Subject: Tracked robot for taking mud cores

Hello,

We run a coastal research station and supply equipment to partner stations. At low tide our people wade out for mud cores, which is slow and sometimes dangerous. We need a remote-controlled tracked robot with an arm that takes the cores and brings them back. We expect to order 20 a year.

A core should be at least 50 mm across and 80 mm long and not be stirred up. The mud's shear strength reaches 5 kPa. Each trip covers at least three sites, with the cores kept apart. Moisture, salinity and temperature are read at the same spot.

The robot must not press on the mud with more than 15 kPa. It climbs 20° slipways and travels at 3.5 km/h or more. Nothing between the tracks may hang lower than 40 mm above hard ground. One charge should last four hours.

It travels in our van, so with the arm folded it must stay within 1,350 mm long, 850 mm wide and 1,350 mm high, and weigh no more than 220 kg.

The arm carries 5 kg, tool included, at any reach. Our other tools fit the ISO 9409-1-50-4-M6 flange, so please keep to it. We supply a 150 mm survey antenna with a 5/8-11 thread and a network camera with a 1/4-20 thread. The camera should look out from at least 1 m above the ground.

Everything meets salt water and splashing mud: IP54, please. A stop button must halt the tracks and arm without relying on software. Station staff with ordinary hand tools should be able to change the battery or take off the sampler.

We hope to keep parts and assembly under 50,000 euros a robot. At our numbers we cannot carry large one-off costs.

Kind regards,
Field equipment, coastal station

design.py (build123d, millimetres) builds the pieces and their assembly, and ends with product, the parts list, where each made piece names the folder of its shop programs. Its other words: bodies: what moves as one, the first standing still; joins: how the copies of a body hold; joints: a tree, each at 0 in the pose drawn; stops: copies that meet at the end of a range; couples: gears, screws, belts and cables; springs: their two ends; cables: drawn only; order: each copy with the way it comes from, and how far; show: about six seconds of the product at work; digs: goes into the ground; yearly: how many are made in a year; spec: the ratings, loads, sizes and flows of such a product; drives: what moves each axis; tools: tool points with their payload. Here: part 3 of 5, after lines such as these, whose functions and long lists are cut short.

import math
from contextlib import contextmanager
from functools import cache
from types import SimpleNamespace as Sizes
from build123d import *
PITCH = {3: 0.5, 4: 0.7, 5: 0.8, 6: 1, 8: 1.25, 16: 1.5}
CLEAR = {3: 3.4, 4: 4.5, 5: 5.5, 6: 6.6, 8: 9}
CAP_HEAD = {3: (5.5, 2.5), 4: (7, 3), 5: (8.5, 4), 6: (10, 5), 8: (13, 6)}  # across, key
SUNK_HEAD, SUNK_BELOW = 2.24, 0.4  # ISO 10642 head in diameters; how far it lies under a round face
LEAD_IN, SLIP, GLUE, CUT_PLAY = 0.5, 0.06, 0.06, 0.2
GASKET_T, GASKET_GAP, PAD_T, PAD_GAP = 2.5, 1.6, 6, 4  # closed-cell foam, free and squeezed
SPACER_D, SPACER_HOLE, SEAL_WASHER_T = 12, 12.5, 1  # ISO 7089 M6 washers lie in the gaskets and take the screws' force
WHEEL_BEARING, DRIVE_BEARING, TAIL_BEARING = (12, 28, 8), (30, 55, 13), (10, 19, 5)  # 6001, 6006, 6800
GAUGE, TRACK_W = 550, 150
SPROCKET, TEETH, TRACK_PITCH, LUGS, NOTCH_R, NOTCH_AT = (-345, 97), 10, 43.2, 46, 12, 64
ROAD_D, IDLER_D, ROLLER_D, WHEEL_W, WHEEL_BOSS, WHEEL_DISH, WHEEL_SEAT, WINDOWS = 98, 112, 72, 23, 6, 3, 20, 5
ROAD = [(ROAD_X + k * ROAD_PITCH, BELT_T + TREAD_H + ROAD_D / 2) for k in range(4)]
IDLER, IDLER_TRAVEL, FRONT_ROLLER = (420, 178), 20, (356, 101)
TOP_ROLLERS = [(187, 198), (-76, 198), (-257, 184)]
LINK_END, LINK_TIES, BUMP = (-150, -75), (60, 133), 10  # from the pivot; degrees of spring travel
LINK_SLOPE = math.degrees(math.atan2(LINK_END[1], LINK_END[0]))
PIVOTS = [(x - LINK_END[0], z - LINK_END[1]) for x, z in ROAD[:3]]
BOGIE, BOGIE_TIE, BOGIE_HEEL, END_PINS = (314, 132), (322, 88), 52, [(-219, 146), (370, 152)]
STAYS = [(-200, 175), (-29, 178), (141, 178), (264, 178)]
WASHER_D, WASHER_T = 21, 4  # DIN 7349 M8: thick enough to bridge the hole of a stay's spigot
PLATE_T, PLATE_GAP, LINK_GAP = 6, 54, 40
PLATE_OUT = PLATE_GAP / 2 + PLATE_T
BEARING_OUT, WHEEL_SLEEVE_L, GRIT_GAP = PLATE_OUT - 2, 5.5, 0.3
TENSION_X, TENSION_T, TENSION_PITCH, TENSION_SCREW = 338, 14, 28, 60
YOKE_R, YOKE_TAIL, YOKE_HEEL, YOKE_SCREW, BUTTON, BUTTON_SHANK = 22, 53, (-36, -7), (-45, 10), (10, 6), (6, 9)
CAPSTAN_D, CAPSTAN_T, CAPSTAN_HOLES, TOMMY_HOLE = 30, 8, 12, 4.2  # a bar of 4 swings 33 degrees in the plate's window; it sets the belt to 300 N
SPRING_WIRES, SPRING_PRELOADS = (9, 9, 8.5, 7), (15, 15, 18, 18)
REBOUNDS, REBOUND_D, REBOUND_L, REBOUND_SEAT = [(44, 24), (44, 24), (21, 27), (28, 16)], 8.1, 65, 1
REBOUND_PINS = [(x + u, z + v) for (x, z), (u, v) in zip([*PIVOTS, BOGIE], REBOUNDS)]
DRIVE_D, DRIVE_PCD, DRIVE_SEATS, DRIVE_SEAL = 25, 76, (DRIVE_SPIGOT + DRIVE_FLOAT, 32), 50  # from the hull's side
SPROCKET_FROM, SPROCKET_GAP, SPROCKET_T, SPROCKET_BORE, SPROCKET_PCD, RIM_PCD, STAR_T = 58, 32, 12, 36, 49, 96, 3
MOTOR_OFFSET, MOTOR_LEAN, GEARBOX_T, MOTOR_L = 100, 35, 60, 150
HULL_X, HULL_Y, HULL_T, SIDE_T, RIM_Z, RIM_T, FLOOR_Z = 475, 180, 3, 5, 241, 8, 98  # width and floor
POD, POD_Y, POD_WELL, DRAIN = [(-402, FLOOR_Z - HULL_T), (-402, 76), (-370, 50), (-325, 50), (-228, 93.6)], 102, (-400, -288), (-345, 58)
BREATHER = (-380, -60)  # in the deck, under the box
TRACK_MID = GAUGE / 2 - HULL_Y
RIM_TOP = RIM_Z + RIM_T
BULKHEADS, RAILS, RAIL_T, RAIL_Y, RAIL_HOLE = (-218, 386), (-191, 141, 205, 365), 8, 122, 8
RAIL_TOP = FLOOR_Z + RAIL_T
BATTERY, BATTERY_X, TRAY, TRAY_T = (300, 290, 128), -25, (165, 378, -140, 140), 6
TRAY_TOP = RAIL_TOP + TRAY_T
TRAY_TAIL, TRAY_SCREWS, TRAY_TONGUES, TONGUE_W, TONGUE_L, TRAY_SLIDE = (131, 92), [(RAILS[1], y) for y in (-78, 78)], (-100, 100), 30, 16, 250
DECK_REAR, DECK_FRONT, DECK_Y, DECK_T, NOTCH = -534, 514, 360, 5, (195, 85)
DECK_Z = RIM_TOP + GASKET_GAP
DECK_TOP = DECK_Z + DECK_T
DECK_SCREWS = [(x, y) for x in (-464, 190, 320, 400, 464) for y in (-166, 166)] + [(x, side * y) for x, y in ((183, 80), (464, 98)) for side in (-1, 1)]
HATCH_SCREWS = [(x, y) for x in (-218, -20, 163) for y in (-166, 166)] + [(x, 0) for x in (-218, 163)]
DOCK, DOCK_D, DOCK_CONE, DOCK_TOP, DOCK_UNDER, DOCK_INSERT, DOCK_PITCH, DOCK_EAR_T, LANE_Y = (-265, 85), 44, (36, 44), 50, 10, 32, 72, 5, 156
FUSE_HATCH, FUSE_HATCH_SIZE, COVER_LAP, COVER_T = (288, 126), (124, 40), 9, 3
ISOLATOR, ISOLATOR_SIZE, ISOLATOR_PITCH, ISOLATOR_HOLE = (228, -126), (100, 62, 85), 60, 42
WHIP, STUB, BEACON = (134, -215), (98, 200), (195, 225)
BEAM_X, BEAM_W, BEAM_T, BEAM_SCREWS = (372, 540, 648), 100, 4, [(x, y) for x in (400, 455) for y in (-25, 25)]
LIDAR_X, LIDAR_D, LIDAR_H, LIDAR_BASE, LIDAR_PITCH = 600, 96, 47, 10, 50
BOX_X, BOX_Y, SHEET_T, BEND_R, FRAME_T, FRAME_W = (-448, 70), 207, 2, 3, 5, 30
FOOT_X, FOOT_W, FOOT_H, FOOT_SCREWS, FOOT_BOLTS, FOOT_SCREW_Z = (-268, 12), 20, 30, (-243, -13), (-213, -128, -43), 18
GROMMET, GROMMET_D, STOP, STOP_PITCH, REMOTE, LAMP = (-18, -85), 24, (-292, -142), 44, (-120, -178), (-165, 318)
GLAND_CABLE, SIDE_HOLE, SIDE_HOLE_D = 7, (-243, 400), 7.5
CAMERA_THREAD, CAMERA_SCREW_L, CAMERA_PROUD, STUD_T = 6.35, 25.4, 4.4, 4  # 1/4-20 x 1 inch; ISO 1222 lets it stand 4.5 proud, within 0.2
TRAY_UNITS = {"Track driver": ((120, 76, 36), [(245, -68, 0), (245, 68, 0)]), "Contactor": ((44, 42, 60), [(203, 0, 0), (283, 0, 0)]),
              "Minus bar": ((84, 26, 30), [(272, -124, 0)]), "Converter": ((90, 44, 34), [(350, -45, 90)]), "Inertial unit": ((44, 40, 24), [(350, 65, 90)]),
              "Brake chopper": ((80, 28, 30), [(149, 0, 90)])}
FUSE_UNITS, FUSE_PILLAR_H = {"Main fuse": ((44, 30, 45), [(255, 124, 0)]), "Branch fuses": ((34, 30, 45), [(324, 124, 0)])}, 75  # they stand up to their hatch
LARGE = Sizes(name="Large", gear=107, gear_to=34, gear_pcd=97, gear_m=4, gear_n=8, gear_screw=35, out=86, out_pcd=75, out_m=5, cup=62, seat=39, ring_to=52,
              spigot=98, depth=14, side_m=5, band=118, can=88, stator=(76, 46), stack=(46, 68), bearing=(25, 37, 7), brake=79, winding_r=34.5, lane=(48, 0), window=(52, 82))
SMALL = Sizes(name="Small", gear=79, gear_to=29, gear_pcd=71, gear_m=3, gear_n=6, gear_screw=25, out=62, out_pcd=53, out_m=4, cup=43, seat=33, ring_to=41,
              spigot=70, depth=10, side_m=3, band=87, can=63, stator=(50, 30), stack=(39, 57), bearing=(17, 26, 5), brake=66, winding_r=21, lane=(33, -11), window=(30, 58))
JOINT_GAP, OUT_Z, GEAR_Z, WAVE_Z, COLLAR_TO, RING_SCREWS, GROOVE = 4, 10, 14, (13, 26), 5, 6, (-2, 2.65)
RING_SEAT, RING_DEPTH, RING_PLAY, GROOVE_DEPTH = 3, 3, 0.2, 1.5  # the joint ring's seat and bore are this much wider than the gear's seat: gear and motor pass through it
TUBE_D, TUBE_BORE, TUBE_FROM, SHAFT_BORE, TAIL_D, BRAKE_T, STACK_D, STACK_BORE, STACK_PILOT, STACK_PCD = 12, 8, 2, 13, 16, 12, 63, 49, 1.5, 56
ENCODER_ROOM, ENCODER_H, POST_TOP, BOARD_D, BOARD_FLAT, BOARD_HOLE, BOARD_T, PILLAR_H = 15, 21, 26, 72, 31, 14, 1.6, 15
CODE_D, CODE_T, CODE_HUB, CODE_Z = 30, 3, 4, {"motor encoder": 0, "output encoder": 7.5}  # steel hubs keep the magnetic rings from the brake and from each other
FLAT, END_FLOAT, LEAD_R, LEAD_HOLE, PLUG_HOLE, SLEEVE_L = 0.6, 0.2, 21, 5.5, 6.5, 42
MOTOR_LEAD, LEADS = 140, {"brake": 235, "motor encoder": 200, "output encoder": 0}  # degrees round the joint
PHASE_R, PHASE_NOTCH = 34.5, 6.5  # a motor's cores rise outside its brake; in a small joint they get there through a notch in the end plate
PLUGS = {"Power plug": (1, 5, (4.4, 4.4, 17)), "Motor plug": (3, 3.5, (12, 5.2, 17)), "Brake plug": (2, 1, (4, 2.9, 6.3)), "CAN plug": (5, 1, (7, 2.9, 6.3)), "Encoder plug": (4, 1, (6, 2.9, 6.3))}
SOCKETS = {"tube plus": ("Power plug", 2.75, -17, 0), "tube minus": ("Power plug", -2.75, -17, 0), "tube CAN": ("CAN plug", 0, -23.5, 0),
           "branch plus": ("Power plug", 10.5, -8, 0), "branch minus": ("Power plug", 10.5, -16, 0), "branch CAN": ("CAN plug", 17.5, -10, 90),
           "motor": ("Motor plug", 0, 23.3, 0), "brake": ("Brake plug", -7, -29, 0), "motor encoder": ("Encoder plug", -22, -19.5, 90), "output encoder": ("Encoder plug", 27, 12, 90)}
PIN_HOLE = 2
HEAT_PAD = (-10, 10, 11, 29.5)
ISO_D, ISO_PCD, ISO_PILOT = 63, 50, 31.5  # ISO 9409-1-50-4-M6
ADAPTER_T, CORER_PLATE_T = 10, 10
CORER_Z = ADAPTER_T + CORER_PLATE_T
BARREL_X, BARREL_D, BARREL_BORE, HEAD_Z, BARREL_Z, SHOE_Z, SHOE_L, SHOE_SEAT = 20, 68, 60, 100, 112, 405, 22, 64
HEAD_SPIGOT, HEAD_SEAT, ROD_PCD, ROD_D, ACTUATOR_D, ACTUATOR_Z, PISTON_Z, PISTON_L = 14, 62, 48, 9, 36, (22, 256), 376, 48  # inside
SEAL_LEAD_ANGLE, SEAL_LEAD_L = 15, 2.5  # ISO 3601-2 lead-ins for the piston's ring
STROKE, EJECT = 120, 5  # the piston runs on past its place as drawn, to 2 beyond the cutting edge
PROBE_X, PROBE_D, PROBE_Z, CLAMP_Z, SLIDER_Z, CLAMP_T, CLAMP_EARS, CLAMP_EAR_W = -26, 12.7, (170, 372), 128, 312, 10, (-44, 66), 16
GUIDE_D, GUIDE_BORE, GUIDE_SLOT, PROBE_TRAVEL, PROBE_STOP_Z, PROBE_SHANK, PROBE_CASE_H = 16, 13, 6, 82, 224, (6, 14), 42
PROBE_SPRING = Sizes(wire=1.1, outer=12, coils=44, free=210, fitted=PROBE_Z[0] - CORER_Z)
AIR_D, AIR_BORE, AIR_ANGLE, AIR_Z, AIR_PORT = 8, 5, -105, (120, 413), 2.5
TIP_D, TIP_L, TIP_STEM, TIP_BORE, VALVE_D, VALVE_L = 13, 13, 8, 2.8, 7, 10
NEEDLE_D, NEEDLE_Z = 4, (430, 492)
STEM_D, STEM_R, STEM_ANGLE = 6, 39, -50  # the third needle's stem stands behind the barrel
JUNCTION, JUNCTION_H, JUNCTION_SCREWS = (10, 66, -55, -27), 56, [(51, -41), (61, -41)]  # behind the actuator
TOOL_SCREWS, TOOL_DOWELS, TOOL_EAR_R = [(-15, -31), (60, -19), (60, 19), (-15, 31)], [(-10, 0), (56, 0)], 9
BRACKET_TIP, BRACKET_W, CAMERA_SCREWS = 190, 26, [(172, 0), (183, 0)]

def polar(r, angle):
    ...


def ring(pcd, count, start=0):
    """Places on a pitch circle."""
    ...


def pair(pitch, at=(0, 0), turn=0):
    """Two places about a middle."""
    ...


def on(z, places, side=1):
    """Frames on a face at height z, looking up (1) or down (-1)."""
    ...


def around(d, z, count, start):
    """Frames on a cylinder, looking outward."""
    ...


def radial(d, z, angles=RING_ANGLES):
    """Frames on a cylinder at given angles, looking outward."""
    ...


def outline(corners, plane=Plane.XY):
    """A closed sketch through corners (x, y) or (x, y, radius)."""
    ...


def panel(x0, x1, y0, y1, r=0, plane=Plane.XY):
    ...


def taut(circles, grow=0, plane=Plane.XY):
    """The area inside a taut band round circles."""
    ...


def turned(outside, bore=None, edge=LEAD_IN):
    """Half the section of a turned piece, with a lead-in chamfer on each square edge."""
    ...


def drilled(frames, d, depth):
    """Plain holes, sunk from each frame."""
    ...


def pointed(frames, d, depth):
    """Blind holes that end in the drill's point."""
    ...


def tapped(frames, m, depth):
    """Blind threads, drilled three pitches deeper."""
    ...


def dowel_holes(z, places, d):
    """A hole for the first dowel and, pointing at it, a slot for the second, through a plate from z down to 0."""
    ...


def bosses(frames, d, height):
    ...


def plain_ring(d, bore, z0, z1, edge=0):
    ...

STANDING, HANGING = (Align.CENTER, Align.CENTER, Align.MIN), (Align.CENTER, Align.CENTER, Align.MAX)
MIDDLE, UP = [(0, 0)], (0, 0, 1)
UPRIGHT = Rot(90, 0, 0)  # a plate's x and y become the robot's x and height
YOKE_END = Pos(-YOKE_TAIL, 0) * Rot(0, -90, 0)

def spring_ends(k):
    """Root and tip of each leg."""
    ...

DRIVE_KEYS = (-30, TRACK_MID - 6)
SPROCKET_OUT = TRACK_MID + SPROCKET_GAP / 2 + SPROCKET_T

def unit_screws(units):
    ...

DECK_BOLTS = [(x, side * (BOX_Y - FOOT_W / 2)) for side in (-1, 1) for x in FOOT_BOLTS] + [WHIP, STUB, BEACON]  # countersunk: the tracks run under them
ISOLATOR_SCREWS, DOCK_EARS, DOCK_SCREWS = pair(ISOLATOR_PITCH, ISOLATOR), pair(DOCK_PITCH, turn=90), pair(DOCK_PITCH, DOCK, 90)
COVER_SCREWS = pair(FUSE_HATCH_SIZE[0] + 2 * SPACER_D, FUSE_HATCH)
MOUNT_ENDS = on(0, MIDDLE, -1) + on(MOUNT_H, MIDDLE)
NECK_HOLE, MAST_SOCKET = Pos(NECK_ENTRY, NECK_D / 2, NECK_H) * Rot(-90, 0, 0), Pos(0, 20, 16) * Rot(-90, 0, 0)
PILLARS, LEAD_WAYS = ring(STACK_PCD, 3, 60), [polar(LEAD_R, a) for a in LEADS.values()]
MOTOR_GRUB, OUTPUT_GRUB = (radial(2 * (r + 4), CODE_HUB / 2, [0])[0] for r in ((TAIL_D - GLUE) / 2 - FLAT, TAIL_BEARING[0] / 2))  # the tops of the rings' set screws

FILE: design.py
def make_lead_bush():
    with BuildPart() as bush:
        revolve(turned((ENCODER_ROOM, PLUG_HOLE, ENCODER_H, 8, ENCODER_H + 1), (ENCODER_ROOM, 2.4, ENCODER_H + 1), 0), Axis.Z)
    return bush.part


def make_bus_bush():
    """Keeps the bus off the turning end of the centre tube."""
    with BuildPart() as bush:
        revolve(turned((ENCODER_H - 0.7, 16, ENCODER_H, 20, ENCODER_H + 1.5), (ENCODER_H - 0.7, TUBE_BORE - 0.2, ENCODER_H + 1.5), 0), Axis.Z)
    return bush.part


def make_heat_pad():
    """Drawn at its free thickness"""
    with BuildPart() as pad:
        extrude(panel(*HEAT_PAD, plane=Plane.XY.offset((ENCODER_H + POST_TOP) / 2)), PAD_T / 2, both=True)
    return pad.part


def make_read_head():
    with BuildPart() as head:
        revolve(panel(CODE_D / 2 + 0.5, STACK_BORE / 2, 0, CODE_T, plane=Plane.XZ.rotated((0, 0, -15))), Axis.Z, 30)
    return head.part


def socket_at(name):
    _, x, y, turn = SOCKETS[name]
    return Pos(x, y) * Rot(0, 0, turn)


def poles(plug):
    count, pitch, _ = PLUGS[plug]
    return [((k - (count - 1) / 2) * pitch, 0) for k in range(count)]


def make_plug(plug):
    """A keyed plug in its socket; the heavy ones have pins through the board."""
    count, pitch, size = PLUGS[plug]
    with BuildPart() as mated:
        if count == 1:
            bosses(on(0, MIDDLE), *size[1:])
        else:
            Box(*size, align=STANDING)
            chamfer(mated.edges().filter_by(Axis.Z).group_by(Axis.X)[0], size[1] / 4)
        if pitch > PIN_HOLE:
            bosses(on(0, poles(plug), -1), PIN_HOLE - 0.2, BOARD_T + 1.5)
    return mated.part


def make_driver_board():
    with BuildPart() as board:
        with BuildSketch():
            Circle(BOARD_D / 2)
            split(bisect_by=Plane.YZ.offset(BOARD_FLAT), keep=Keep.BOTTOM)
            SlotCenterPoint(polar(BOARD_D / 2, MOTOR_LEAD), polar(PHASE_R, MOTOR_LEAD), PHASE_NOTCH, mode=Mode.SUBTRACT)  # for the motor's cores
        extrude(amount=BOARD_T)
        drilled(on(BOARD_T, MIDDLE), BOARD_HOLE, BOARD_T)
        drilled(on(BOARD_T, PILLARS), 3.2, BOARD_T)
        drilled(on(BOARD_T, LEAD_WAYS), PLUG_HOLE, BOARD_T)  # the small plugs come up through these
        drilled([socket_at(name) * f for name, (plug, *_) in SOCKETS.items() if PLUGS[plug][1] > PIN_HOLE for f in on(BOARD_T, poles(plug))], PIN_HOLE, BOARD_T)
    return board.part


def make_pillar(m, across, height):
    with BuildPart() as pillar:
        with BuildSketch():
            RegularPolygon(across / 2, 6, major_radius=False)
        extrude(amount=height)
        bosses(on(0, MIDDLE, -1), m, 6)
        drilled(on(height, MIDDLE), m, 8)
    return pillar.part


# ======== Corer

ROD_PLACES = [polar(ROD_PCD / 2, a) for a in (60, 120, 240, 300)]
VENT = polar(ROD_PCD / 2, 30)
TIE_RODS = [(BARREL_X + x, y) for x, y in ROD_PLACES]
AIR_AT = Pos(BARREL_X, 0) * Rot(0, 0, AIR_ANGLE) * Pos((BARREL_D + AIR_D) / 2, 0)
STEM_AT = Pos(BARREL_X, 0) * Rot(0, 0, STEM_ANGLE) * Pos(STEM_R, 0)
AIR_PORT_Z = AIR_Z[1] + VALVE_L / 2
CLAMP_GRUBS = [at * radial(d + 8, CLAMP_T / 2, [0])[0] for at, d in ((AIR_AT, AIR_D), (STEM_AT, STEM_D))]  # the tops of the set screws for tube and stem
BARREL_SCREW_Z = BARREL_Z + HEAD_SPIGOT / 2
CAMERA_SOCKET = on(-26, [(BRACKET_TIP + 18, 0)], -1)[0]
CLAMP_SCREWS = [Pos(x, -CLAMP_EAR_W / 2, CLAMP_T / 2) * UPRIGHT for x in CLAMP_EARS]
PROBE_STOP, PROBE_GRUB = radial(PROBE_D, PROBE_STOP_Z, [-90])[0], radial(PROBE_SHANK[0] + 8, PROBE_Z[1] - PROBE_SHANK[1] / 2, [-90])[0]


ISO_SEAT = 3.5  # the flange screws' heads lie sunk in the adapter


def make_tool_adapter():
    with BuildPart() as adapter:
        extrude(taut([(0, 0, ISO_D / 2 + 1.5)] + [(*p, TOOL_EAR_R) for p in TOOL_SCREWS]), ADAPTER_T, dir=UP)
        revolve(turned((-4, (ISO_PILOT - SLIP - 1, ISO_PILOT - SLIP), -3.5, ISO_PILOT - SLIP, 0), edge=0), Axis.Z)
        drilled(on(ADAPTER_T, ring(ISO_PCD, 4, 45)), CLEAR[6], ADAPTER_T)
        drilled(on(ADAPTER_T, ring(ISO_PCD, 4, 45)), CAP_HEAD[6][0] + 1, ADAPTER_T - ISO_SEAT)
        drilled(on(ADAPTER_T, ring(ISO_PCD, 1)), 6.03, ADAPTER_T)
        drilled(on(ADAPTER_T, TOOL_SCREWS), 5, ADAPTER_T)
        pointed(on(ADAPTER_T, TOOL_DOWELS), 4, 7)
    return adapter.part


def make_corer_plate():
    """It carries the tie rods, the probe's guide and the hub, and runs on as the camera's bracket."""
    (rear, wide), (front, narrow), half = TOOL_SCREWS[3], TOOL_SCREWS[2], BRACKET_W / 2
    tail, rear, wide, front, narrow, far = PROBE_X - 10, rear - 7, wide + TOOL_EAR_R, front + TOOL_EAR_R, narrow + TOOL_EAR_R, JUNCTION[2]
    with BuildPart() as plate:
        extrude(outline([(tail, -half, 10), (rear, -wide, 8), (BARREL_X, -wide, 5), (JUNCTION_SCREWS[0][0] - 8, far, 5), (front, far, 5), (front, -half, 5), (BRACKET_TIP, -half, 3),
                         (BRACKET_TIP, half, 3), (front, half, 5), (front, narrow, 8), (rear, wide, 8), (tail, half, 10)]), CORER_PLATE_T, dir=UP)
        drilled(on(CORER_PLATE_T, TOOL_SCREWS), CLEAR[5], CORER_PLATE_T)
        dowel_holes(CORER_PLATE_T, TOOL_DOWELS, 4)
        drilled(on(CORER_PLATE_T, TIE_RODS), 6, CORER_PLATE_T)
        drilled(on(CORER_PLATE_T, CAMERA_SCREWS + JUNCTION_SCREWS), CLEAR[4], CORER_PLATE_T)
    return plate.part


def make_tie_rod():
    length = HEAD_Z - CORER_Z
    with BuildPart() as rod:
        revolve(turned((-length, ROD_D, 0, 4.6, 2, 6, 9, (6, 5), 9.5), edge=0), Axis.Z)
        tapped(on(-length, MIDDLE, -1), 6, 12)
    return rod.part


def make_barrel_head():
    foot = BARREL_Z + HEAD_SPIGOT
    with BuildPart() as head:
        revolve(turned((HEAD_Z, BARREL_D, BARREL_Z, HEAD_SEAT - 0.3, foot), (HEAD_Z, ACTUATOR_D + 0.2, foot)), Axis.Z)
        drilled(on(foot, ROD_PLACES + [VENT]), CLEAR[6], foot - HEAD_Z)  # the fifth vents the barrel
        tapped(on(HEAD_Z, pair(ROD_PCD), -1), 4, 9)
        tapped(around(HEAD_SEAT, BARREL_SCREW_Z, 3, 90), 4, 8)
    return head.part


def make_barrel():
    """The piston's ring passes the screw holes in the wider seat, and each mouth that it can meet is a cone"""
    taper = 2 * math.tan(math.radians(SEAL_LEAD_ANGLE))
    cone, shoe, flare = BARREL_Z + HEAD_SPIGOT + 1, SHOE_Z - 12, taper * SEAL_LEAD_L
    bore = (BARREL_Z, (HEAD_SEAT + flare, HEAD_SEAT), BARREL_Z + SEAL_LEAD_L, HEAD_SEAT, cone, (HEAD_SEAT, BARREL_BORE), cone + (HEAD_SEAT - BARREL_BORE) / taper,
            BARREL_BORE, shoe - SEAL_LEAD_L, (BARREL_BORE, BARREL_BORE + flare), shoe, SHOE_SEAT, SHOE_Z)
    with BuildPart() as barrel:
        revolve(turned((BARREL_Z, BARREL_D, SHOE_Z), bore, 0), Axis.Z)
        drilled(around(BARREL_D, BARREL_SCREW_Z, 3, 90), CLEAR[4], 6)
    return barrel.part


def make_cutting_shoe():
    with BuildPart() as shoe:
        revolve(turned((-12, SHOE_SEAT - 0.1, 0, BARREL_D, 6, (BARREL_D, BARREL_BORE + 0.8), SHOE_L), (-12, BARREL_BORE, SHOE_L)), Axis.Z)
    return shoe.part


def make_piston():
    with BuildPart() as piston:
        revolve(turned((0, BARREL_BORE - 0.4, PISTON_L), edge=1), Axis.Z)
        revolve(panel(27.5, 31, 4, 8, plane=Plane.XZ), Axis.Z, mode=Mode.SUBTRACT)  # for an O-ring 55 x 3
        tapped(on(0, MIDDLE, -1), 6, 12)
    return piston.part


def make_air_tube():
    with BuildPart() as tube:
        add(plain_ring(AIR_D, AIR_BORE, *AIR_Z))
        drilled(on(AIR_Z[1], MIDDLE), 6, TIP_STEM + 2)
    return tube.part


def make_vent_tip():
    neck = AIR_Z[1]
    top, head = neck - TIP_STEM, neck + VALVE_L
    with BuildPart() as tip:
        revolve(turned((top, (5, 6), top + 0.5, 6, neck - 2, 4.6, neck, VALVE_D, head, TIP_D, head + 4, (TIP_D, 1.5), head + TIP_L), edge=0), Axis.Z)
        pointed(on(top, MIDDLE, -1), TIP_BORE, AIR_PORT_Z + 2 - top)
        drilled(radial(VALVE_D, AIR_PORT_Z, [0]), AIR_PORT, VALVE_D)
    return tip.part


def make_valve_sleeve():
    """Drawn at its free bore"""
    return plain_ring(AIR_D - 0.2, VALVE_D - 0.2, AIR_Z[1] + 0.5, AIR_Z[1] + VALVE_L - 0.5)


def make_temperature_needle():
    shoulder, tip = NEEDLE_Z
    with BuildPart() as needle:
        revolve(turned((AIR_Z[0], STEM_D, shoulder - 4, (STEM_D, NEEDLE_D), shoulder, NEEDLE_D, tip - 6, (NEEDLE_D, 0.8), tip)), Axis.Z)
    return needle.part


def make_actuator():
    with BuildPart() as case:
        revolve(turned((ACTUATOR_Z[0], ACTUATOR_D, ACTUATOR_Z[1]), edge=1), Axis.Z)
        extrude(panel(-29, 29, -7, 7, 5, Plane.XY.offset(HEAD_Z - 4)), 4, dir=UP)
        drilled(on(HEAD_Z, pair(ROD_PCD)), CLEAR[4], 4)
        drilled(on(ACTUATOR_Z[1], MIDDLE), 20.1, STROKE - EJECT + 40)
    return case.part


def make_actuator_rod():
    with BuildPart() as rod:
        revolve(turned((ACTUATOR_Z[1] - 40, 20, PISTON_Z, 6, PISTON_Z + 10)), Axis.Z)
    return rod.part


def probe_ring(sliding):
    """The upper ring is clamped on the barrel and holds the guide, the air tube and the needle's stem; the lower is clamped on the probe's rod, and keeps it from turning."""
    half, (rear, front) = CLAMP_EAR_W / 2, CLAMP_EARS
    slits = [(rear - 7, PROBE_X)] if sliding else [(rear - 7, PROBE_X), (BARREL_X, front + 7)]
    with BuildPart() as clamp:
        extrude(taut([(PROBE_X, 0, GUIDE_D / 2 + 5), (BARREL_X, 0, BARREL_D / 2 + 5.5)]), CLAMP_T, dir=UP)
        extrude(panel(rear - 6, front + 6, -half, half, 1.5), CLAMP_T, dir=UP)
        bosses([AIR_AT], AIR_D + 12, CLAMP_T)
        bosses([STEM_AT], STEM_D + 12, CLAMP_T)
        drilled(on(CLAMP_T, [(BARREL_X, 0)]), BARREL_D + 1 if sliding else BARREL_D, CLAMP_T)
        drilled(on(CLAMP_T, [(PROBE_X, 0)]), PROBE_D if sliding else GUIDE_D, CLAMP_T)
        with BuildSketch(AIR_AT):
            SlotCenterPoint((-3, 0), (0, 0), AIR_D + (1 if sliding else 2 * CUT_PLAY))
        with BuildSketch(STEM_AT):
            SlotCenterPoint((-3, 0), (0, 0), STEM_D + 1) if sliding else Circle(STEM_D / 2 + 0.05)
        extrude(amount=CLAMP_T, mode=Mode.SUBTRACT)
        for x0, x1 in slits:
            extrude(panel(x0, x1, -1, 1), CLAMP_T, dir=UP, mode=Mode.SUBTRACT)
        drilled(CLAMP_SCREWS[:len(slits)], 4, 2 * half)
        drilled(CLAMP_SCREWS[:len(slits)], CLEAR[4], half)
        if not sliding:
            drilled([f * Pos(0, 0, 2) for f in CLAMP_GRUBS], 3, 7)
    return clamp.part


def make_probe_clamp():
    return probe_ring(sliding=False)


def make_probe_slider():
    return probe_ring(sliding=True)


def make_probe_guide():
    low = PROBE_STOP_Z - (GUIDE_SLOT - CAP_HEAD[3][0]) / 2
    with BuildPart() as guide:
        add(plain_ring(GUIDE_D, GUIDE_BORE, CORER_Z, SLIDER_Z - PROBE_TRAVEL))
        with BuildSketch(Plane.XZ):  # the stop screw's head rests in the slot's lower end
            SlotCenterPoint((0, low - (PROBE_TRAVEL + 1) / 2), (0, low), GUIDE_SLOT)
        extrude(amount=GUIDE_D, mode=Mode.SUBTRACT)
    return guide.part

def make_probe_spring():
    s = PROBE_SPRING
    return plain_ring(s.outer, s.outer - 2 * s.wire, 0, s.fitted)


def make_probe_rod():
    with BuildPart() as rod:
        bosses(on(PROBE_Z[0], MIDDLE), PROBE_D, PROBE_Z[1] - PROBE_Z[0])
        pointed(on(PROBE_Z[1], MIDDLE), PROBE_SHANK[0] + 0.1, PROBE_SHANK[1] + 1)
        tapped([PROBE_STOP], 3, 7)
        drilled([PROBE_GRUB], 3, 5)
    return rod.part


def make_soil_probe():
    with BuildPart() as probe:
        extrude(panel(-20, 10, -22, 22, 4), PROBE_CASE_H, dir=UP)
        bosses(on(0, MIDDLE, -1), *PROBE_SHANK)
        bosses(on(PROBE_CASE_H, [(-4, -12), (5, 12)]), 4, 72)
    return probe.part


def make_tool_hub():
    """Its sealed sockets are not drawn"""
    with BuildPart() as box:
        extrude(panel(*JUNCTION, 4), JUNCTION_H, dir=UP)
        drilled(on(0, JUNCTION_SCREWS, -1), 4, 9)
    return box.part


def make_wrist_camera():
    x = BRACKET_TIP + 1
    with BuildPart() as camera:
        extrude(panel(x, x + 34, -18, 18, 7, Plane.XY.offset(-26)), 112, dir=UP)
        chamfer(camera.edges().group_by(Axis.Z)[0] + camera.edges().group_by(Axis.Z)[-1], 2)
        extrude(panel(CAMERA_SCREWS[0][0] - 6, x + 1, -9, 9, plane=Plane.XY.offset(CORER_Z)), 9, dir=UP)
        drilled(on(CORER_Z, CAMERA_SCREWS, -1), 4, 9)
        drilled([Pos(x + 34, 0, z) * Rot(0, 90, 0) for z in (-5, 30, 65)], 13, 1.5)  # lenses
        drilled([CAMERA_SOCKET], 8, 7)
    return camera.part


def make_camera_plug():
    with BuildPart() as plug:
        revolve(turned((-6, 8, 0, 11, 10, (9, 6), 20)), Axis.Z)
    return plug.part


# ======== Pieces, their places and the order of assembly

ALU, SHEET_ALU, CAST_ALU, STEEL, STAINLESS, ACETAL, RUBBER = "aluminium 6061-T6", "aluminium 5052-H32", "aluminium A356", "mild steel S235", "stainless steel 316", "acetal (POM)", "rubber EPDM"
BLACK, YELLOW, WHITE, BLUE, BRIGHT = "#16171a paint", "#f5a80a paint", "#ecebee paint", "#1c2650 plastic", "aluminium"
MADE = {
    (ALU, BRIGHT): "Side plate, Trailing link, Front link, Bogie plate, Link hub, Plate hub, Road wheel, Idler, Roller, Link tie, Idler yoke, Tension block, Capstan nut, Sprocket hub, Sprocket spacer, Hub star, "
                   "Mast foot, Mast collar, Camera stud, Antenna post, Pedestal, Arm foot, Tool flange, Large flange, Small flange, Large motor can, Small motor can, "
                   "Large end plate, Small end plate, Encoder housing, Tool adapter, Corer plate, Drive tray, Equipment shelf",
    (ALU, BLACK): "Drive housing, Box foot, Barrel head, Probe clamp",
    (ALU, "#16171a anodised"): "Barrel, Probe rod, Probe slider",
    (ALU, "#1c2650 anodised"): "Large joint ring, Small joint ring",
    ("aluminium 6063-T6", BLACK): "Antenna bar",
    (ALU, WHITE): "Forearm tube, Knee sleeve, Wrist sleeve",
    (SHEET_ALU, "#30353f paint"): "Deck, Battery cover, Fuse cover",
    (SHEET_ALU, BRIGHT): "Lidar beam",
    (CAST_ALU, WHITE): "Wrist housing, Elbow knee",
    (CAST_ALU, "#b4b7bf paint"): "Shoulder housing, Elbow housing, Upper arm tube",
    (STEEL, BLACK): "Hull belly, Pod floor, Pod cheek, Hull side, Stand off, Hull rim, Bulkhead, Floor rail, Battery stop, Outer sprocket, Inner sprocket",
    (STEEL, YELLOW): "Box tub, Box side, Box frame, Mast rib, Box lid, Lid handle, Basket wall, Basket floor",
    (STEEL, "zinc steel"): "Battery strap",
    (STAINLESS, "stainless steel"): "Wheel axle, Plate pin, Plate stay, Drive shaft, Mast tube, Mast neck, Large centre tube, Small centre tube, Tie rod, Probe guide, Air tube, Vent tip",
    ("stainless steel 304", "stainless steel"): "Probe spring",
    (STAINLESS, "blackened steel"): "Cutting shoe",
    ("steel C45", "steel"): "Large rotor shaft, Small rotor shaft",
    ("spring steel", "blackened steel"): "Link spring, Front spring, Bogie spring",
    (ACETAL, "black plastic"): "Pivot sleeve",
    (ACETAL, "white plastic"): "Piston",
    (RUBBER, "black rubber"): "Bump ring",
    ("foam", "black rubber"): "Deck gasket, Hatch gasket, Lid gasket, Cover gasket, Duct gasket, Battery pad",  # closed-cell EPDM
    ("foam", "light grey plastic"): "Shoulder gasket, Elbow gasket, Wrist gasket",  # closed-cell silicone
    ("foam", BLUE): "Shoulder tube seal, Elbow tube seal",
    ("PA12", WHITE): "Shoulder cap, Elbow cap",
    ("PA12", "#a6aab4 paint"): "Wrist cap",
    ("PC", "#ecebee plastic"): "Cap plate",
    ("FR4", "green plastic"): "Driver board",
}
pieces = {name: {"folder": name.lower().replace(" ", "_"), "material": material, "finish": finish} for (material, finish), names in MADE.items() for name in names.split(", ")}
places, bodies, joins, joints, couples, stops, springs, drives, cables, open_steps = {}, {"frame": []}, [], [], [], [], [], [], [], [[]]


def point(frame, *p):
    return [round(v, 3) for v in (frame * Pos(*p or (0, 0, 0))).position]


def way(frame, v=UP):
    return [round(c, 6) for c in (frame * Pos(*v)).position - frame.position]


def back(frame):
    return way(frame, (0, 0, -1))


def threads(frames, d, depth, pitch=None, male=False):
    return [{"male": male, "d": d, "pitch": pitch or PITCH[d], "from": point(f), "to": point(f, 0, 0, -depth)} for f in frames]


def buy(name, sold_as, finish=None, grams=None, **more):
    pieces[name] = {"bought": sold_as, **({"finish": finish} if finish else {}), **({"grams": grams} if grams else {}), **more}
    return name


def copy(piece, place, body="frame"):
    places.setdefault(piece, []).append(place)
    name = f"{piece}-{len(places[piece])}"
    bodies.setdefault(body, []).append(name)
    return name


def step(copies, source=None, travel=200, **how):
    open_steps[-1].append({"put": list(copies), **({"from": list(source), "travel": travel} if source else {}), **how})
    return copies


def put(piece, place, source=None, body="frame", **how):
    """Places one copy, or a list of them, as the next step of the assembly."""
    copies = step([copy(piece, p, body) for p in (place if isinstance(place, list) else [place])], source, **how)
    return copies if isinstance(place, list) else copies[0]


@contextmanager
def group(name, source=None, **how):
    """What is put inside is built aside, and then goes in as one."""
    open_steps.append([])
    yield
    done = open_steps.pop()
    open_steps[-1].append({"group": name, "steps": done})
    step(["@" + name], source, **how)


def join(kind, first, *others):
    joins.extend([first, other, kind] for other in others)


SCREW_KINDS = {"Cap": "ISO4762", "Gear": "ISO4762", "Button": "ISO7380", "Sunk": "ISO10642", "Hexagon": "ISO4017"}


def screw(kind, m, length, frames, body="frame", at=Location(), **path):
    """Screws on the given frames; those that look the same way go in at one step. Gear screws are of class 12.9, the others A4-80.
    All go in with thread-locker, which also seals the threads that run through a wall; it is listed as glue only on the screws that turn"""
    piece, sets = buy(f"{kind} screw M{m}x{length}", f"{SCREW_KINDS[kind]} M{m}x{length}", "blackened steel" if kind == "Gear" else "stainless steel"), {}
    for f in frames:
        sets.setdefault(tuple(way(at * f)), []).append(copy(piece, at * f * Pos(0, 0, -SUNK_BELOW * (kind == "Sunk")), body))
    return [name for source, copies in sets.items() for name in step(copies, None if path else source, length + 3, **path)]


def sealed_screw(kind, m, length, frames, body="frame", **path):
    """Screws through a wall that keeps water out, each on a sealing washer."""
    put(f"Sealing washer M{m}", frames, way(frames[0]), body, travel=30)
    screw(kind, m, length, [f * Pos(0, 0, SEAL_WASHER_T) for f in frames], body, **path)


def gasket(piece, z, screws, source=UP, **how):
    """A foam gasket with a spacer at each screw; it is drawn at its free thickness"""
    put(piece, Pos(0, 0, z - (GASKET_T - GASKET_GAP) / 2), source, **how)
    put("Spacer", on(z, screws), UP, travel=20)


def bearing(name, place, source, fixed, turning):
    return step([copy(name + " outer ring", place, fixed), copy(name + " inner ring", place, turning)], source)


HERE, SQUEEZED = Location(), Pos(0, 0, (PAD_GAP - PAD_T) / 2)
# Drive and rotor bearings are tight on both rings, so they have C3 clearance
for name, sold_as, weights in (("Wheel bearing", "sealed stainless ball bearing 6001-2RS, 12 x 28 x 8", (15, 7)), ("Drive bearing", "ball bearing 6006-2RS C3, 30 x 55 x 13", (80, 36)),
                               ("Large rotor bearing", "sealed ball bearing 6805-2RS C3, 25 x 37 x 7", (15, 7)), ("Small rotor bearing", "sealed ball bearing 6803-2RS C3, 17 x 26 x 5", (5.5, 2.5)),
                               ("Tail bearing", "BEARING 6800", (None, None))):
    for part, grams in zip((" outer ring", " inner ring"), weights):
        buy(name + part, sold_as, "stainless steel", grams)
GEARMOTOR = "servo gearmotor 48 V 750 W, 3000 rpm, with brake, 1000-line encoder and parallel-shaft gearbox 20:1"
buy("Gearmotor", GEARMOTOR, BLACK, 6600, threads=threads(on(-SIDE_T, ring(DRIVE_PCD, 4, 45 + MOTOR_LEAN)), 6, 15))
buy("Gearmotor output", GEARMOTOR, "steel", 360)
buy("Track", f"corded rubber track belt, {TRACK_W} wide, {LUGS} lugs at a pitch of {TRACK_PITCH}", "#23201d rubber", 4200, material="rubber NR")
buy("Key", "parallel key DIN 6885 A 8 x 7 x 40", "steel", 17)
buy("Shaft seal", "double-lip shaft seal 35 x 47 x 7", "black rubber", 10, material="rubber NBR")
buy("Wear sleeve", "seal wear sleeve 30 x 35 x 13, stainless, hardened to 55 HRC and plunge ground", "stainless steel", 26)
buy("Wheel seal", "double-lip shaft seal 17 x 28 x 5", "black rubber", 4, material="rubber NBR")
buy("Wheel sleeve", f"seal wear sleeve 12 x 17 x {WHEEL_SLEEVE_L}, stainless, hardened to 55 HRC and plunge ground", "stainless steel", 5)
buy("Thrust button", "rest button DIN 6321 A 10 x 6, stainless, hardened", "stainless steel", 6)
buy("Rebound pin", f"coiled spring pin ISO 8750 8 x {REBOUND_L}, stainless", "stainless steel", 14)
buy("Breather", "membrane vent plug M8, IP67", "stainless steel", 8, threads=threads([HERE], 8, 7, male=True))
buy("Washer M8", "heavy washer DIN 7349, 8.4 x 21 x 4", "stainless steel", 9)
buy("Spacer", "ISO7089 M6", "stainless steel")
for m, grams in ((3, 0.1), (5, 0.3), (6, 0.4)):
    buy(f"Sealing washer M{m}", f"bonded sealing washer for M{m}, stainless with NBR lip", "stainless steel", grams)
buy("Set screw M6x6", "ISO4026 M6x6", "stainless steel")
buy("Set screw M3x4", "ISO4026 M3x4", "stainless steel")
buy("Dowel 6x24", "ISO2338 6x24")
buy("Dowel 6x16", "ISO2338 6x16")
buy("Dowel 4x10", "ISO2338 4x10")
buy("Diamond pin", "diamond locating pin 4 x 12, shank p6, hardened", "steel", 1)
buy("Battery", "LiFePO4 battery pack 48 V 40 Ah, with two handles, thermistor and protection board 100 A, 200 A for 10 s", "#27508c plastic", 20000)
for name, sold_as, finish, grams in (
        ("Track driver", "servo driver 48 V, 25 A, 50 A peak, CAN, with two safe-torque-off inputs, and a brake output with a supply input of its own", BLACK, 600),
        ("Brake chopper", "braking chopper for 48 V with its resistor, 3 ohms, from 60 V, 500 J a stop", BRIGHT, 160), ("Contactor", "DC contactor 48 V 150 A with precharge and mirror contact", "black plastic", 400),
        ("Main fuse", "fuse holder with slow fuse 100 A 58 V", "black plastic", 120), ("Branch fuses", "fuse block of three separate ways with slow fuses 15 A, 15 A and 10 A 58 V, and a minus terminal", "black plastic", 90),
        ("Converter", "DC converter 48 V to a regulated 48 V, 24 V and 12 V, 290 W", BRIGHT, 450), ("Minus bar", "covered busbar 150 A with six studs", "black plastic", 140),
        ("Inertial unit", "inertial sensor unit 12 V 1 W, CAN", "orange paint", 80), ("Arm controller", "arm controller 48 V 15 A, 30 A peak, CAN, with brake chopper, and a tool port with 24 V 3 A and Ethernet", "grey paint", 4500),
        ("Computer", "fanless computer 24 V 45 W", BLACK, 1600), ("Satellite receiver", "RTK satellite receiver 12 V 3 W", BRIGHT, 300), ("Radio", "data radio and mobile router 12 V 6 W", BLACK, 160),
        ("Network switch", "Ethernet switch 12 V 4 W", "grey paint", 220), ("Safety relay", "two-channel safety relay 24 V with five safety outputs", "yellow plastic", 250)):
    buy(name, sold_as, finish, grams)
ISOLATOR_UNIT, LIDAR_UNIT, STOP_UNIT = "battery isolator switch 48 V 150 A in a sealed case, with a separate charging socket, its blocking diode and its interlock contact", "lidar sensor 12 V 8 W, IP67", "emergency stop switch station, two break contacts, IP65"
buy("Isolator", ISOLATOR_UNIT, "#4c5258 plastic", 520, threads=threads(on(0, pair(ISOLATOR_PITCH), -1), 6, 14))
buy("Isolator knob", ISOLATOR_UNIT, "#a01820 plastic", 25)
buy("Lidar window", LIDAR_UNIT, "#101c38 plastic", 20)
buy("Lidar", LIDAR_UNIT, BRIGHT, 540, threads=threads(on(0, pair(LIDAR_PITCH), -1), 6, 10))
buy("Lidar top", LIDAR_UNIT, "#dfe3ea paint", 70)
buy("Stop base", STOP_UNIT, "#3c403e plastic", 90, threads=threads(on(0, pair(STOP_PITCH), -1), 5, 9))
buy("Stop cover", STOP_UNIT, "#f2b60c plastic", 60)
buy("Stop button", STOP_UNIT, "#d2281e plastic", 25)
for name, sold_as, finish, grams in (("Radio antenna", "radio antenna 2.4 GHz with base", "white plastic", 220), ("Mobile antenna", "mobile network antenna on a spring foot", "black plastic", 260),
                                     ("Beacon", "LED warning beacon 24 V 3 W", "#c0701c plastic", 180), ("Rear lamp", "LED rear lamp 24 V 2 W", "#a80f1c plastic", 110)):
    buy(name, sold_as, finish, grams, threads=threads(on(0, MIDDLE, -1), 6 if name == "Rear lamp" else 5, 16))
buy("Sample tub", "open sample tub 1.4 l", "white plastic", 65, material="PP")
buy("Hand controller", "hand-held radio controller with screen and its own battery", "#1e2028 plastic", 850)
buy("Mast camera", "network camera 12 V 3 W, IP67", "#2c3038 paint", 140, threads=threads(on(0, MIDDLE, -1), CAMERA_THREAD, 6.5, 1.27) + threads([MAST_SOCKET], 8, 7, 1))
buy("Camera screw", "socket head cap screw 1/4-20 x 1 inch", "stainless steel", 8, threads=threads([HERE], CAMERA_THREAD, CAMERA_SCREW_L, 1.27, True))
buy("Satellite antenna", "survey satellite antenna, 5/8-11", "#f2f5f0 plastic", 450, threads=threads(on(0, MIDDLE, -1), 15.875, 20, 2.309))
buy("Slot nut", "slot nut M6 for slot 8", "zinc steel", 9, threads=threads(on(-2.5, MIDDLE), 6, 6))
buy("Lead sleeve", f"silicone sleeve 5.5 x 4, cut to {SLEEVE_L}", "black rubber", 0.5, material="silicone")
buy("Bus bush", "cable grommet 16, bore 7.8", "black rubber", 0.7, material="silicone")
buy("Lead bush", "split cable grommet 6.5", "black rubber", 0.2, material="silicone")
buy("Grommet", "split cable grommet 24 for three cables", "black rubber", 6, material="rubber EPDM")
buy("Aerial coupler", "sealed coaxial line connector, mated", "black plastic", 8)
buy("Side grommet", f"cable grommet {SIDE_HOLE_D}", "black rubber", 1, material="rubber EPDM")
buy("Rubber mount", "rubber mount 20 x 20, M5 both ends", "black rubber", 18, threads=threads(MOUNT_ENDS, 5, 7))
DOCK_UNIT = "of a docking connector with floating insert, two poles of 40 A, four of 10 A and 28 for signals, IP67"
buy("Deck socket", "socket " + DOCK_UNIT, BRIGHT, 150)
buy("Box plug", "plug " + DOCK_UNIT, BRIGHT, 80, threads=threads(on(FOOT_H + SHEET_T, DOCK_EARS, -1), 5, DOCK_EAR_T))
for m, grams in ((16, 24), (25, 50)):
    buy(f"Panel plug M{m}", f"sealed circular panel connector M{m} x 1.5, keyed, mated", "black plastic", grams, threads=threads([HERE], m, 8, 1.5, True))
    buy(f"Gland nut M{m}", f"gland lock nut M{m} x 1.5", "black plastic", 3, threads=threads(on(5, MIDDLE), m, 5, 1.5))
buy("Arm plug", "circular connector M16 x 1.5, two poles of 20 A and five for signals, mated", "black plastic", 24, threads=threads([HERE], 16, 8, 1.5, True))
# Each brake slips at or under its gear's peak torque: 202 and 51 N m at the joint
for j, size, motor, brake, grams in ((LARGE, 25, "630 W, 2 Nm at 3030 rpm", "6 W, 2 Nm", (640, 480, 210, 520, 150, 190)), (SMALL, 17, "130 W, 0.4 Nm at 3030 rpm", "4 W, 0.5 Nm", (270, 210, 90, 150, 45, 160))):
    gear = f"strain wave reducer size {size}, 100:1, hat type with crossed roller bearing"  # teeth and rollers are not drawn, and its mounting is made to order
    buy(j.name + " flexspline", gear, "steel", grams[0])
    buy(j.name + " circular spline", gear, "steel", grams[1], threads=threads(on(OUT_Z, ring(j.out_pcd, RING_SCREWS), -1), j.out_m, 11))
    buy(j.name + " wave generator", gear, "steel", grams[2])
    buy(j.name + " stator", f"frameless servo motor 48 V {motor}", "copper", grams[3])
    buy(j.name + " rotor", f"frameless servo motor 48 V {motor}", "blackened steel", grams[4])
    buy(j.name + " O ring", f"ORING {j.gear - 2 * GROOVE_DEPTH:g}x2")
    buy(j.name + " brake", f"spring-applied brake 48 V {brake}", "blackened steel", grams[5])
    buy(j.name + " brake disc", f"spring-applied brake 48 V {brake}", "steel", 22)
buy("Motor encoder ring", "absolute magnetic encoder ring 30 on a steel hub, bore 16", "blackened steel", 16, threads=threads([MOTOR_GRUB * Pos(0, 0, -0.4)], 3, 3))
buy("Output encoder ring", "absolute magnetic encoder ring 30 on a steel hub, bore 10", "blackened steel", 18, threads=threads([OUTPUT_GRUB], 3, 4))
for name, sold_as, finish, grams in (("Power plug", "sleeved 2.5 mm bullet connector for boards, 20 A, 40 A peak", "yellow plastic", 1), ("Motor plug", "MR30 board connector, 15 A, 30 A peak", "yellow plastic", 3),
                                     ("Brake plug", "JST SH connector, two poles", "white plastic", 0.1), ("CAN plug", "JST SH connector, five poles", "white plastic", 0.2),
                                     ("Encoder plug", "JST SH connector, four poles", "white plastic", 0.15)):
    buy(name, sold_as + ", mated", finish, grams)
buy("Heat pad", f"soft thermal gap pad {PAD_T} thick, 6 W/mK, insulating, self-adhesive", "light grey plastic", 7, material="silicone")
buy("Grease seal", "low-friction shaft seal 12 x 18 x 3", "black rubber", 1, material="rubber FKM")
buy("Zero mark", "push-in plug, head 10, for a hole of 2.5", BLUE, 0.1, material="TPE")
buy("Port plug", "sealing screw plug M8", "black plastic", 2, threads=threads([HERE], 8, 8, male=True))
buy("Read head", "magnetic encoder read head 3.3 V", "green plastic", 2)
buy("Pillar", "hexagon pillar M3 x 15, male and female", "brass", 3, threads=threads([HERE], 3, 6, male=True) + threads(on(PILLAR_H, MIDDLE), 3, 8))
buy("Fuse pillar", "hexagon pillar M4 x 75, 8 across, male and female", "zinc steel", 31, threads=threads([HERE], 4, 6, male=True) + threads(on(FUSE_PILLAR_H, MIDDLE), 4, 8))
buy("Screw plug", "ribbed blanking plug for a hole of 6.5", "#a6aab4 plastic", 0.2, material="TPE")
buy("Upper arm tie", "cable tie 450 x 5", "white plastic", 3, material="PA6")
buy("Forearm tie", "cable tie 330 x 5", "white plastic", 2, material="PA6")
ACTUATOR = "in-line electric linear actuator 24 V 30 W, 300 N, 20 mm/s, stroke 120, self-locking lead screw, with encoder and position controller, IP66"
buy("Actuator", ACTUATOR, BLACK, 650)
buy("Actuator rod", ACTUATOR, "stainless steel", 130, threads=threads(on(PISTON_Z + 10, MIDDLE), 6, 10, male=True))
buy("Piston seal", "ORING 55x3")
buy("Soil probe", "soil moisture and salinity sensor 12 V, two needles, IP68", "#9a9c98 paint", 120)
buy("Temperature needle", f"Pt100 penetration sensor {STEM_D} x {NEEDLE_Z[1] - AIR_Z[0]}, tip reduced to {NEEDLE_D}, IP68", "stainless steel", 50)
buy("Valve sleeve", f"silicone tube {VALVE_D - 0.2:g} x 0.5, cut to {VALVE_L - 1}", "black rubber", 0.1, material="silicone")
buy("Tool hub", "sealed sensor hub 24 V with Ethernet: converters to 12 V and 5 V, ports for USB, RS-485 and Pt100, IP67", "black plastic", 110, threads=threads(on(0, JUNCTION_SCREWS, -1), 4, 9))
buy("Camera plug", "sealed screw connector M8", "black plastic", 4, threads=threads([HERE], 8, 6, 1, True))
buy("Wrist camera", "stereo depth camera 5 V 3 W, IP65", "#dfe3e4 paint", 130, threads=threads(on(CORER_Z, CAMERA_SCREWS, -1), 4, 9) + threads([CAMERA_SOCKET], 8, 7, 1))
pieces["Cap plate"]["flexible"] = True
pieces["Tie rod"]["threads"] = threads(on(9.5, MIDDLE), 6, 7.5, male=True)
pieces["Corer plate"]["threads"] = threads(on(CORER_PLATE_T, TIE_RODS), 6, CORER_PLATE_T)
pieces["Vent tip"]["threads"] = threads(on(AIR_Z[1] - TIP_STEM, MIDDLE, -1), 6, TIP_STEM - 2, male=True)
pieces["Air tube"]["threads"] = threads(on(AIR_Z[1], MIDDLE), 6, TIP_STEM + 2)


def hinge(name, fixed, moves, frame, **more):
    joints.append({"name": name, "type": "hinge", "on": fixed, "moves": moves, "at": point(frame), "axis": way(frame), **more})


def both(at, z, places=MIDDLE):
    """Frames on the two faces of something symmetric, each looking outward."""
    return [at * f for f in on(z, places) + on(-z, places, -1)]


def lay_hull():
    belly = put("Hull belly", HERE)
    join("weld", belly, *put("Floor rail", [Pos(x, 0, FLOOR_Z) * Rot(0, 0, 180 * (k % 2 == 0)) for k, x in enumerate(RAILS)], UP))
    join("weld", belly, *put("Battery stop", [Pos(BATTERY_X, 0, FLOOR_Z) * Rot(0, 0, turn) * UPRIGHT * Pos(0, 0, BATTERY[1] / 2 + 1) for turn in (0, 180)], UP))
    walls = put("Bulkhead", [Plane.YZ.offset(x - HULL_T / 2).location for x in BULKHEADS], UP)
    sides = [put("Hull side", Pos(0, y, 0) * UPRIGHT, (0, source, 0)) for y, source in ((SIDE_T - HULL_Y, -1), (HULL_Y, 1))]
    join("weld", belly, *walls, *sides)
    for wall in walls:
        join("weld", wall, *sides)
    for side, plate in zip((-1, 1), sides):
        floor = put("Pod floor", Pos(0, side * (POD_Y + HULL_Y - SIDE_T) / 2, 0), back(HERE))
        cheek = put("Pod cheek", Pos(0, side * (POD_Y - SIDE_T / 2) + SIDE_T / 2, 0) * UPRIGHT, back(HERE))
        join("weld", floor, belly, plate, cheek)
        join("weld", cheek, belly)
        join("weld", plate, *put("Stand off", [Pos(0, side * GAUGE / 2, 0) * UPRIGHT * f for f in on(side * PLATE_OUT, STAYS, side)], (0, side, 0)))
    join("weld", put("Hull rim", Pos(0, 0, RIM_Z), UP), belly, *walls, *sides)
    for side in (-1, 1):  # drain plugs
        sealed_screw("Cap", 6, 6, [UPRIGHT * f for f in on(side * (SIDE_T - POD_Y), [DRAIN], side)])


def lay_twin_wheel(name, piece, at, carrier, tube, turn=0):
    """Two wheels on a live axle, which runs on two sealed bearings in its hub. Each wheel clamps a sleeve for the lip seal against the bearing; retaining compound seals its bore."""
    faces, races = (both(at * Rot(0, 0, turn), z) for z in (PLATE_OUT, BEARING_OUT))
    first = bearing("Wheel bearing", races[1] * Pos(0, 0, -WHEEL_BEARING[2]), back(at), carrier, name)
    axle = put("Wheel axle", at, way(at), name)
    second = bearing("Wheel bearing", races[0] * Pos(0, 0, -WHEEL_BEARING[2]), way(at), carrier, name)
    join("press", tube, first[0], second[0])
    join("press", axle, first[1], second[1])
    join("press", tube, *[put("Wheel seal", f, way(f), carrier) for f in races])
    join("glue", axle, *[put("Wheel sleeve", f, way(f), name) for f in races])
    wheels = [put(piece, f, way(f), name) for f in faces]
    join("glue", axle, *screw("Button", 6, 16, both(at, PLATE_OUT + WHEEL_BOSS + WHEEL_W - WHEEL_DISH), name))
    hinge(name, carrier, name, at)
    return {name: wheels[0]}


def lay_swing_arm(name, unit, k):
    """Link k, or the bogie: two plates clamped over a pivot sleeve, ties and the wheels' hubs, with the spring between them."""
    link, pivot = k < len(PIVOTS), [*PIVOTS, BOGIE][k]
    at = unit * Pos(*pivot)
    plate, frame, axles, ties = (("Trailing", "Trailing", "Front")[k] + " link", at * Rot(0, 0, LINK_SLOPE), [ROAD[k]], [(x, 0) for x in LINK_TIES]) if link else ("Bogie plate", unit, [ROAD[k], FRONT_ROLLER], [BOGIE_TIE])
    hinge(name, "frame", name, at, range=[-BUMP, 0])
    with group(name, way(unit), turn={"at": point(at), "axis": way(at), "angle": SPRING_PRELOADS[k]}):  # it goes on hanging down, with its spring slack; the turn up waits for its rebound pin
        put(plate, frame * Pos(0, 0, -LINK_GAP / 2 - PLATE_T), None, name)
        tubes = put("Link hub", [unit * Pos(*a) for a in axles], way(unit), name)
        put("Pivot sleeve", at, way(unit), name)
        put("Link tie", [frame * Pos(*t) for t in ties], way(unit), name)
        coil = put(("Link", "Link", "Front", "Bogie")[k] + " spring", at, way(unit))
        cheek = put(plate, frame * Pos(0, 0, LINK_GAP / 2), way(unit), name)
        screw("Button", 6, 16, both(frame, LINK_GAP / 2 + PLATE_T, ties), name)
        rings = [put("Bump ring", f, way(f), name) for f in both(unit * Pos(*axles[0]), LINK_GAP / 2 + PLATE_T) if link]
        join("glue", tubes[0], *rings)
    moving, fixed = spring_ends(k)
    springs.append({"copy": coil, "from": ["frame", point(at, *fixed[1])], "to": [name, point(at, *moving[1])]})
    return Sizes(name=name, hubs=tubes, cheek=cheek, rings=rings)


def lay_track_unit(hand, side):
    """One side's running gear and drive; side is -1 on the right."""
    unit, outward = Pos(0, side * GAUGE / 2, 0) * UPRIGHT, (0, side, 0)
    drive = Pos(SPROCKET[0], side * HULL_Y, SPROCKET[1]) * Rot(0, 0, 90 + 90 * side) * UPRIGHT
    track, lean = hand + " track", drive * Rot(0, 0, -MOTOR_LEAN)
    motor = step([copy("Gearmotor", lean), copy("Gearmotor output", drive, track)], path=[[0, -12 * side, 0], [0, 0, 60], [0, -10 * side, 0], [0, 0, 200]])
    with group(hand + " drive shaft", outward):
        case = put("Drive housing", drive)
        join("press", case, put("Shaft seal", drive * Pos(0, 0, DRIVE_SEAL), back(drive)))
        outer = bearing("Drive bearing", drive * Pos(0, 0, DRIVE_SEATS[1]), back(drive), "frame", track)
        shaft = put("Drive shaft", drive, back(drive), track)
        inner = bearing("Drive bearing", drive * Pos(0, 0, DRIVE_SEATS[0]), back(drive), "frame", track)
        join("press", case, outer[0], inner[0])
        join("press", shaft, outer[1], inner[1])
        join("press", shaft, put("Wear sleeve", drive, way(drive), track))
        put("Key", [drive * Pos(0, 0, z) for z in DRIVE_KEYS], way(drive, (1, 0, 0)), track)
    join("glue", case, f"Hull side-{1 if side < 0 else 2}")  # flange sealant, which holds nothing
    sealed_screw("Cap", 6, 25, [drive * f for f in on(10, ring(DRIVE_PCD, 4, 45))])
    with group(hand + " sprocket", outward):
        discs = [put("Inner sprocket", drive * Pos(0, 0, TRACK_MID - SPROCKET_GAP / 2 - SPROCKET_T), None, track)]
        put("Sprocket hub", drive, outward, track)
        put("Sprocket spacer", [drive * f for f in on(TRACK_MID - SPROCKET_GAP / 2, ring(RIM_PCD, TEETH // 2, 180 / TEETH))], outward, track)
        discs.append(put("Outer sprocket", drive * Pos(0, 0, SPROCKET_OUT - SPROCKET_T), outward, track))
        put("Hub star", drive * Pos(0, 0, SPROCKET_OUT), outward, track)
        screw("Cap", 6, 60, on(SPROCKET_OUT + STAR_T, ring(SPROCKET_PCD, 6, 30)), track, drive)
        screw("Cap", 5, 55, on(SPROCKET_OUT, ring(RIM_PCD, TEETH // 2, 180 / TEETH)), track, drive)
    join("glue", shaft, *screw("Button", 8, 16, on(SPROCKET_OUT + STAR_T, MIDDLE), track, drive))
    hinge(track, "frame", track, unit * Pos(*SPROCKET) * Rot(180, 0, 0))
    drives.append({"joint": track, "by": motor, "rated": 45, "peak": 135, "speed": 900, "brake": True})

    with group(hand + " running gear", outward):
        pins = [*PIVOTS, BOGIE, *END_PINS]
        first = put("Side plate", unit * Pos(0, 0, -PLATE_OUT))
        put("Plate pin", [unit * Pos(*p) for p in pins], way(unit))
        screw("Button", 8, 20, on(-PLATE_OUT, pins, -1), at=unit)
        put("Plate stay", [unit * Pos(*p) for p in STAYS], way(unit))
        arms = [lay_swing_arm(f"{hand} {name}", unit, k) for k, name in enumerate(("link 1", "link 2", "link 3", "bogie"))]
        idler = unit * Pos(*IDLER)
        pusher = idler * YOKE_END * Pos(0, 0, BUTTON[1])  # where the tension screw's tip bears
        with group(hand + " idler yoke", way(unit)):
            yoke = put("Idler yoke", idler)
            join("press", yoke, put("Thrust button", idler * YOKE_END, way(pusher)))
            tubes = put("Plate hub", [idler], way(unit))
            join("glue", yoke, tubes[0])
        tubes = tubes + put("Plate hub", [unit * Pos(*p) for p in TOP_ROLLERS], way(unit))
        with group(hand + " tensioner", way(unit)):
            block = unit * Pos(TENSION_X, IDLER[1])
            put("Tension block", block)
            with group(hand + " tension screw", way(pusher)):  # one nut is jammed under its head and turns it; the other locks it
                bolt = screw("Hexagon", 8, TENSION_SCREW, on(TENSION_SCREW, MIDDLE), at=pusher)[0]
                join("glue", bolt, put("Capstan nut", pusher * Pos(0, 0, TENSION_SCREW - CAPSTAN_T), back(pusher)))
                put("Capstan nut", block * Rot(0, -90, 0) * Pos(0, 0, TENSION_T / 2), back(pusher))
        plate = put("Side plate", unit * Pos(0, 0, PLATE_GAP / 2), way(unit))
        screw("Button", 8, 20, on(PLATE_OUT, pins), at=unit)
        screw("Button", 5, 16, both(unit * Pos(TENSION_X, IDLER[1] - 2), PLATE_OUT, pair(TENSION_PITCH, turn=90)))
        # Only now, with both plates screwed tight, are the springs wound: one arm at a time is drawn up at its hub by a clamp, with 230 N, and its pin is driven in.
        # The pins are punched out the same way before a plate comes off.
        rests = [put("Rebound pin", unit * Pos(*p), way(unit)) for p in REBOUND_PINS]
        for pin in rests:
            join("press", pin, first, plate)
        put("Spacer", clamp := idler * on(-side * PLATE_OUT, [YOKE_SCREW], -side)[0], outward, travel=20)
        screw("Button", 6, 20, on(GASKET_GAP, MIDDLE), at=clamp)
        belt, runners = f"Track-{len(places.get('Track', [])) + 1}", {}
        for k, arm in enumerate(arms):
            wheel = f"{hand} wheel {k + 1}"
            runners |= lay_twin_wheel(wheel, "Road wheel", unit * Pos(*ROAD[k]), arm.name, arm.hubs[0], (40, 50, 25, 5)[k])
            stops.append({"joint": arm.name, "at": -BUMP, "between": [arm.rings[0], plate] if arm.rings else [arm.cheek, arms[2].cheek]})
            stops.append({"joint": arm.name, "at": 0, "between": [arm.cheek, rests[k]]})
        runners |= lay_twin_wheel(hand + " front roller", "Roller", unit * Pos(*FRONT_ROLLER), arms[3].name, arms[3].hubs[1])
        runners |= lay_twin_wheel(hand + " idler", "Idler", unit * Pos(*IDLER), "frame", tubes[0], 10)
        for k, p in enumerate(TOP_ROLLERS):
            runners |= lay_twin_wheel(f"{hand} top roller {k + 1}", "Roller", unit * Pos(*p), "frame", tubes[k + 1])
    outside = [unit * f for f in on(-side * PLATE_OUT, STAYS, -side)]
    put("Washer M8", outside, outward)
    screw("Cap", 8, 80, [f * Pos(0, 0, WASHER_T) for f in outside])
    put("Track", unit, in_place="wound")  # an endless belt, laid on with the idler slack and the outer wheels off; it is drawn standing still
    couples.extend({"follows": name, "drive": track, "between": [wheel, discs[k % 2]], "belt": belt} for k, (name, wheel) in enumerate(runners.items()))


def lay_units(units, z):
    for name, (_, copies) in units.items():
        put(name, [Pos(x, y, z) * Rot(0, 0, turn) for x, y, turn in copies], UP)
    screw("Cap", 4, 8, on(z + 3, unit_screws(units)))


def lay_power():
    """Tray and battery go in by the hatch. The tray first stands in the battery's bay, where the leads of isolator, motors and deck socket are connected from above."""
    with group("drive tray", path=[[-TONGUE_L, 0, 0], [0, 0, 2], [TONGUE_L - TRAY_SLIDE, 0, 0], [0, 0, 200]]):
        put("Drive tray", Pos(0, 0, RAIL_TOP))
        lay_units(TRAY_UNITS, TRAY_TOP)
        put("Fuse pillar", on(TRAY_TOP, unit_screws(FUSE_UNITS)), UP)
        lay_units(FUSE_UNITS, TRAY_TOP + FUSE_PILLAR_H)
    screw("Cap", 6, 12, on(TRAY_TOP, TRAY_SCREWS))
    put("Battery", Pos(BATTERY_X, 0, RAIL_TOP), UP)
    for hand, y in (("right", -RAIL_Y), ("left", RAIL_Y)):
        with group(hand + " strap", UP):
            join("glue", put("Battery strap", Pos(BATTERY_X, y, RAIL_TOP)), put("Battery pad", Pos(BATTERY_X, y, RAIL_TOP + BATTERY[2]) * SQUEEZED, back(HERE)))
    screw("Cap", 6, 8, on(RAIL_TOP + SHEET_T, [(x, y) for x in RAILS[:2] for y in (-RAIL_Y, RAIL_Y)]))
    gasket("Hatch gasket", DECK_TOP, HATCH_SCREWS)
    put("Battery cover", Pos(0, 0, DECK_TOP + GASKET_GAP), UP)
    screw("Button", 6, 20, on(DECK_TOP + GASKET_GAP + DECK_T, HATCH_SCREWS))


def lay_deck():
    gasket("Deck gasket", RIM_TOP, DECK_SCREWS + HATCH_SCREWS)
    with group("deck", UP):
        deck = put("Deck", Pos(0, 0, DECK_Z))
        put("Box foot", [Pos(sum(FOOT_X) / 2, side * (BOX_Y - FOOT_W / 2), DECK_TOP) for side in (-1, 1)], UP)
        for name, at in (("Radio antenna", WHIP), ("Mobile antenna", STUB), ("Beacon", BEACON)):
            put(name, Pos(*at, DECK_TOP), UP, travel=300)
        at = Pos(*ISOLATOR, DECK_TOP)
        isolator = step([copy("Isolator", at), copy("Isolator knob", at * Pos(-24, -ISOLATOR_SIZE[1] / 2, 60) * UPRIGHT * Rot(0, 0, 50))], UP, 300)[0]
        join("glue", deck, isolator, put("Deck socket", Pos(*DOCK, DECK_TOP), UP))  # both come with their leads on, and are bedded in sealant
        screw("Button", 5, 10, on(DECK_TOP + DOCK_EAR_T, DOCK_SCREWS))
        screw("Button", 6, 16, on(DECK_Z, ISOLATOR_SCREWS, -1))
        screw("Sunk", 5, 16, on(DECK_Z, DECK_BOLTS, -1))
        put("Breather", Pos(*BREATHER, DECK_TOP), UP)
    screw("Button", 6, 14, on(DECK_TOP, DECK_SCREWS))
    lay_power()
    gasket("Cover gasket", DECK_TOP, COVER_SCREWS)
    put("Fuse cover", Pos(0, 0, DECK_TOP + GASKET_GAP), UP)
    screw("Button", 5, 10, on(DECK_TOP + GASKET_GAP + COVER_T, COVER_SCREWS))
    with group("lidar", UP):
        put("Lidar beam", Pos(0, 0, RIM_TOP))
        step([copy(name, Pos(LIDAR_X, 0, RIM_TOP + BEAM_T + z)) for name, z in (("Lidar", 0), ("Lidar window", 0), ("Lidar top", LIDAR_H - 6))], UP)
        screw("Button", 6, 12, on(RIM_TOP, pair(LIDAR_PITCH, (LIDAR_X, 0)), -1))
    screw("Button", 6, 12, on(RIM_TOP + BEAM_T, BEAM_SCREWS))


def set_screw(frame):
    put("Set screw M6x6", frame * Pos(0, 0, 6), way(frame), travel=30)
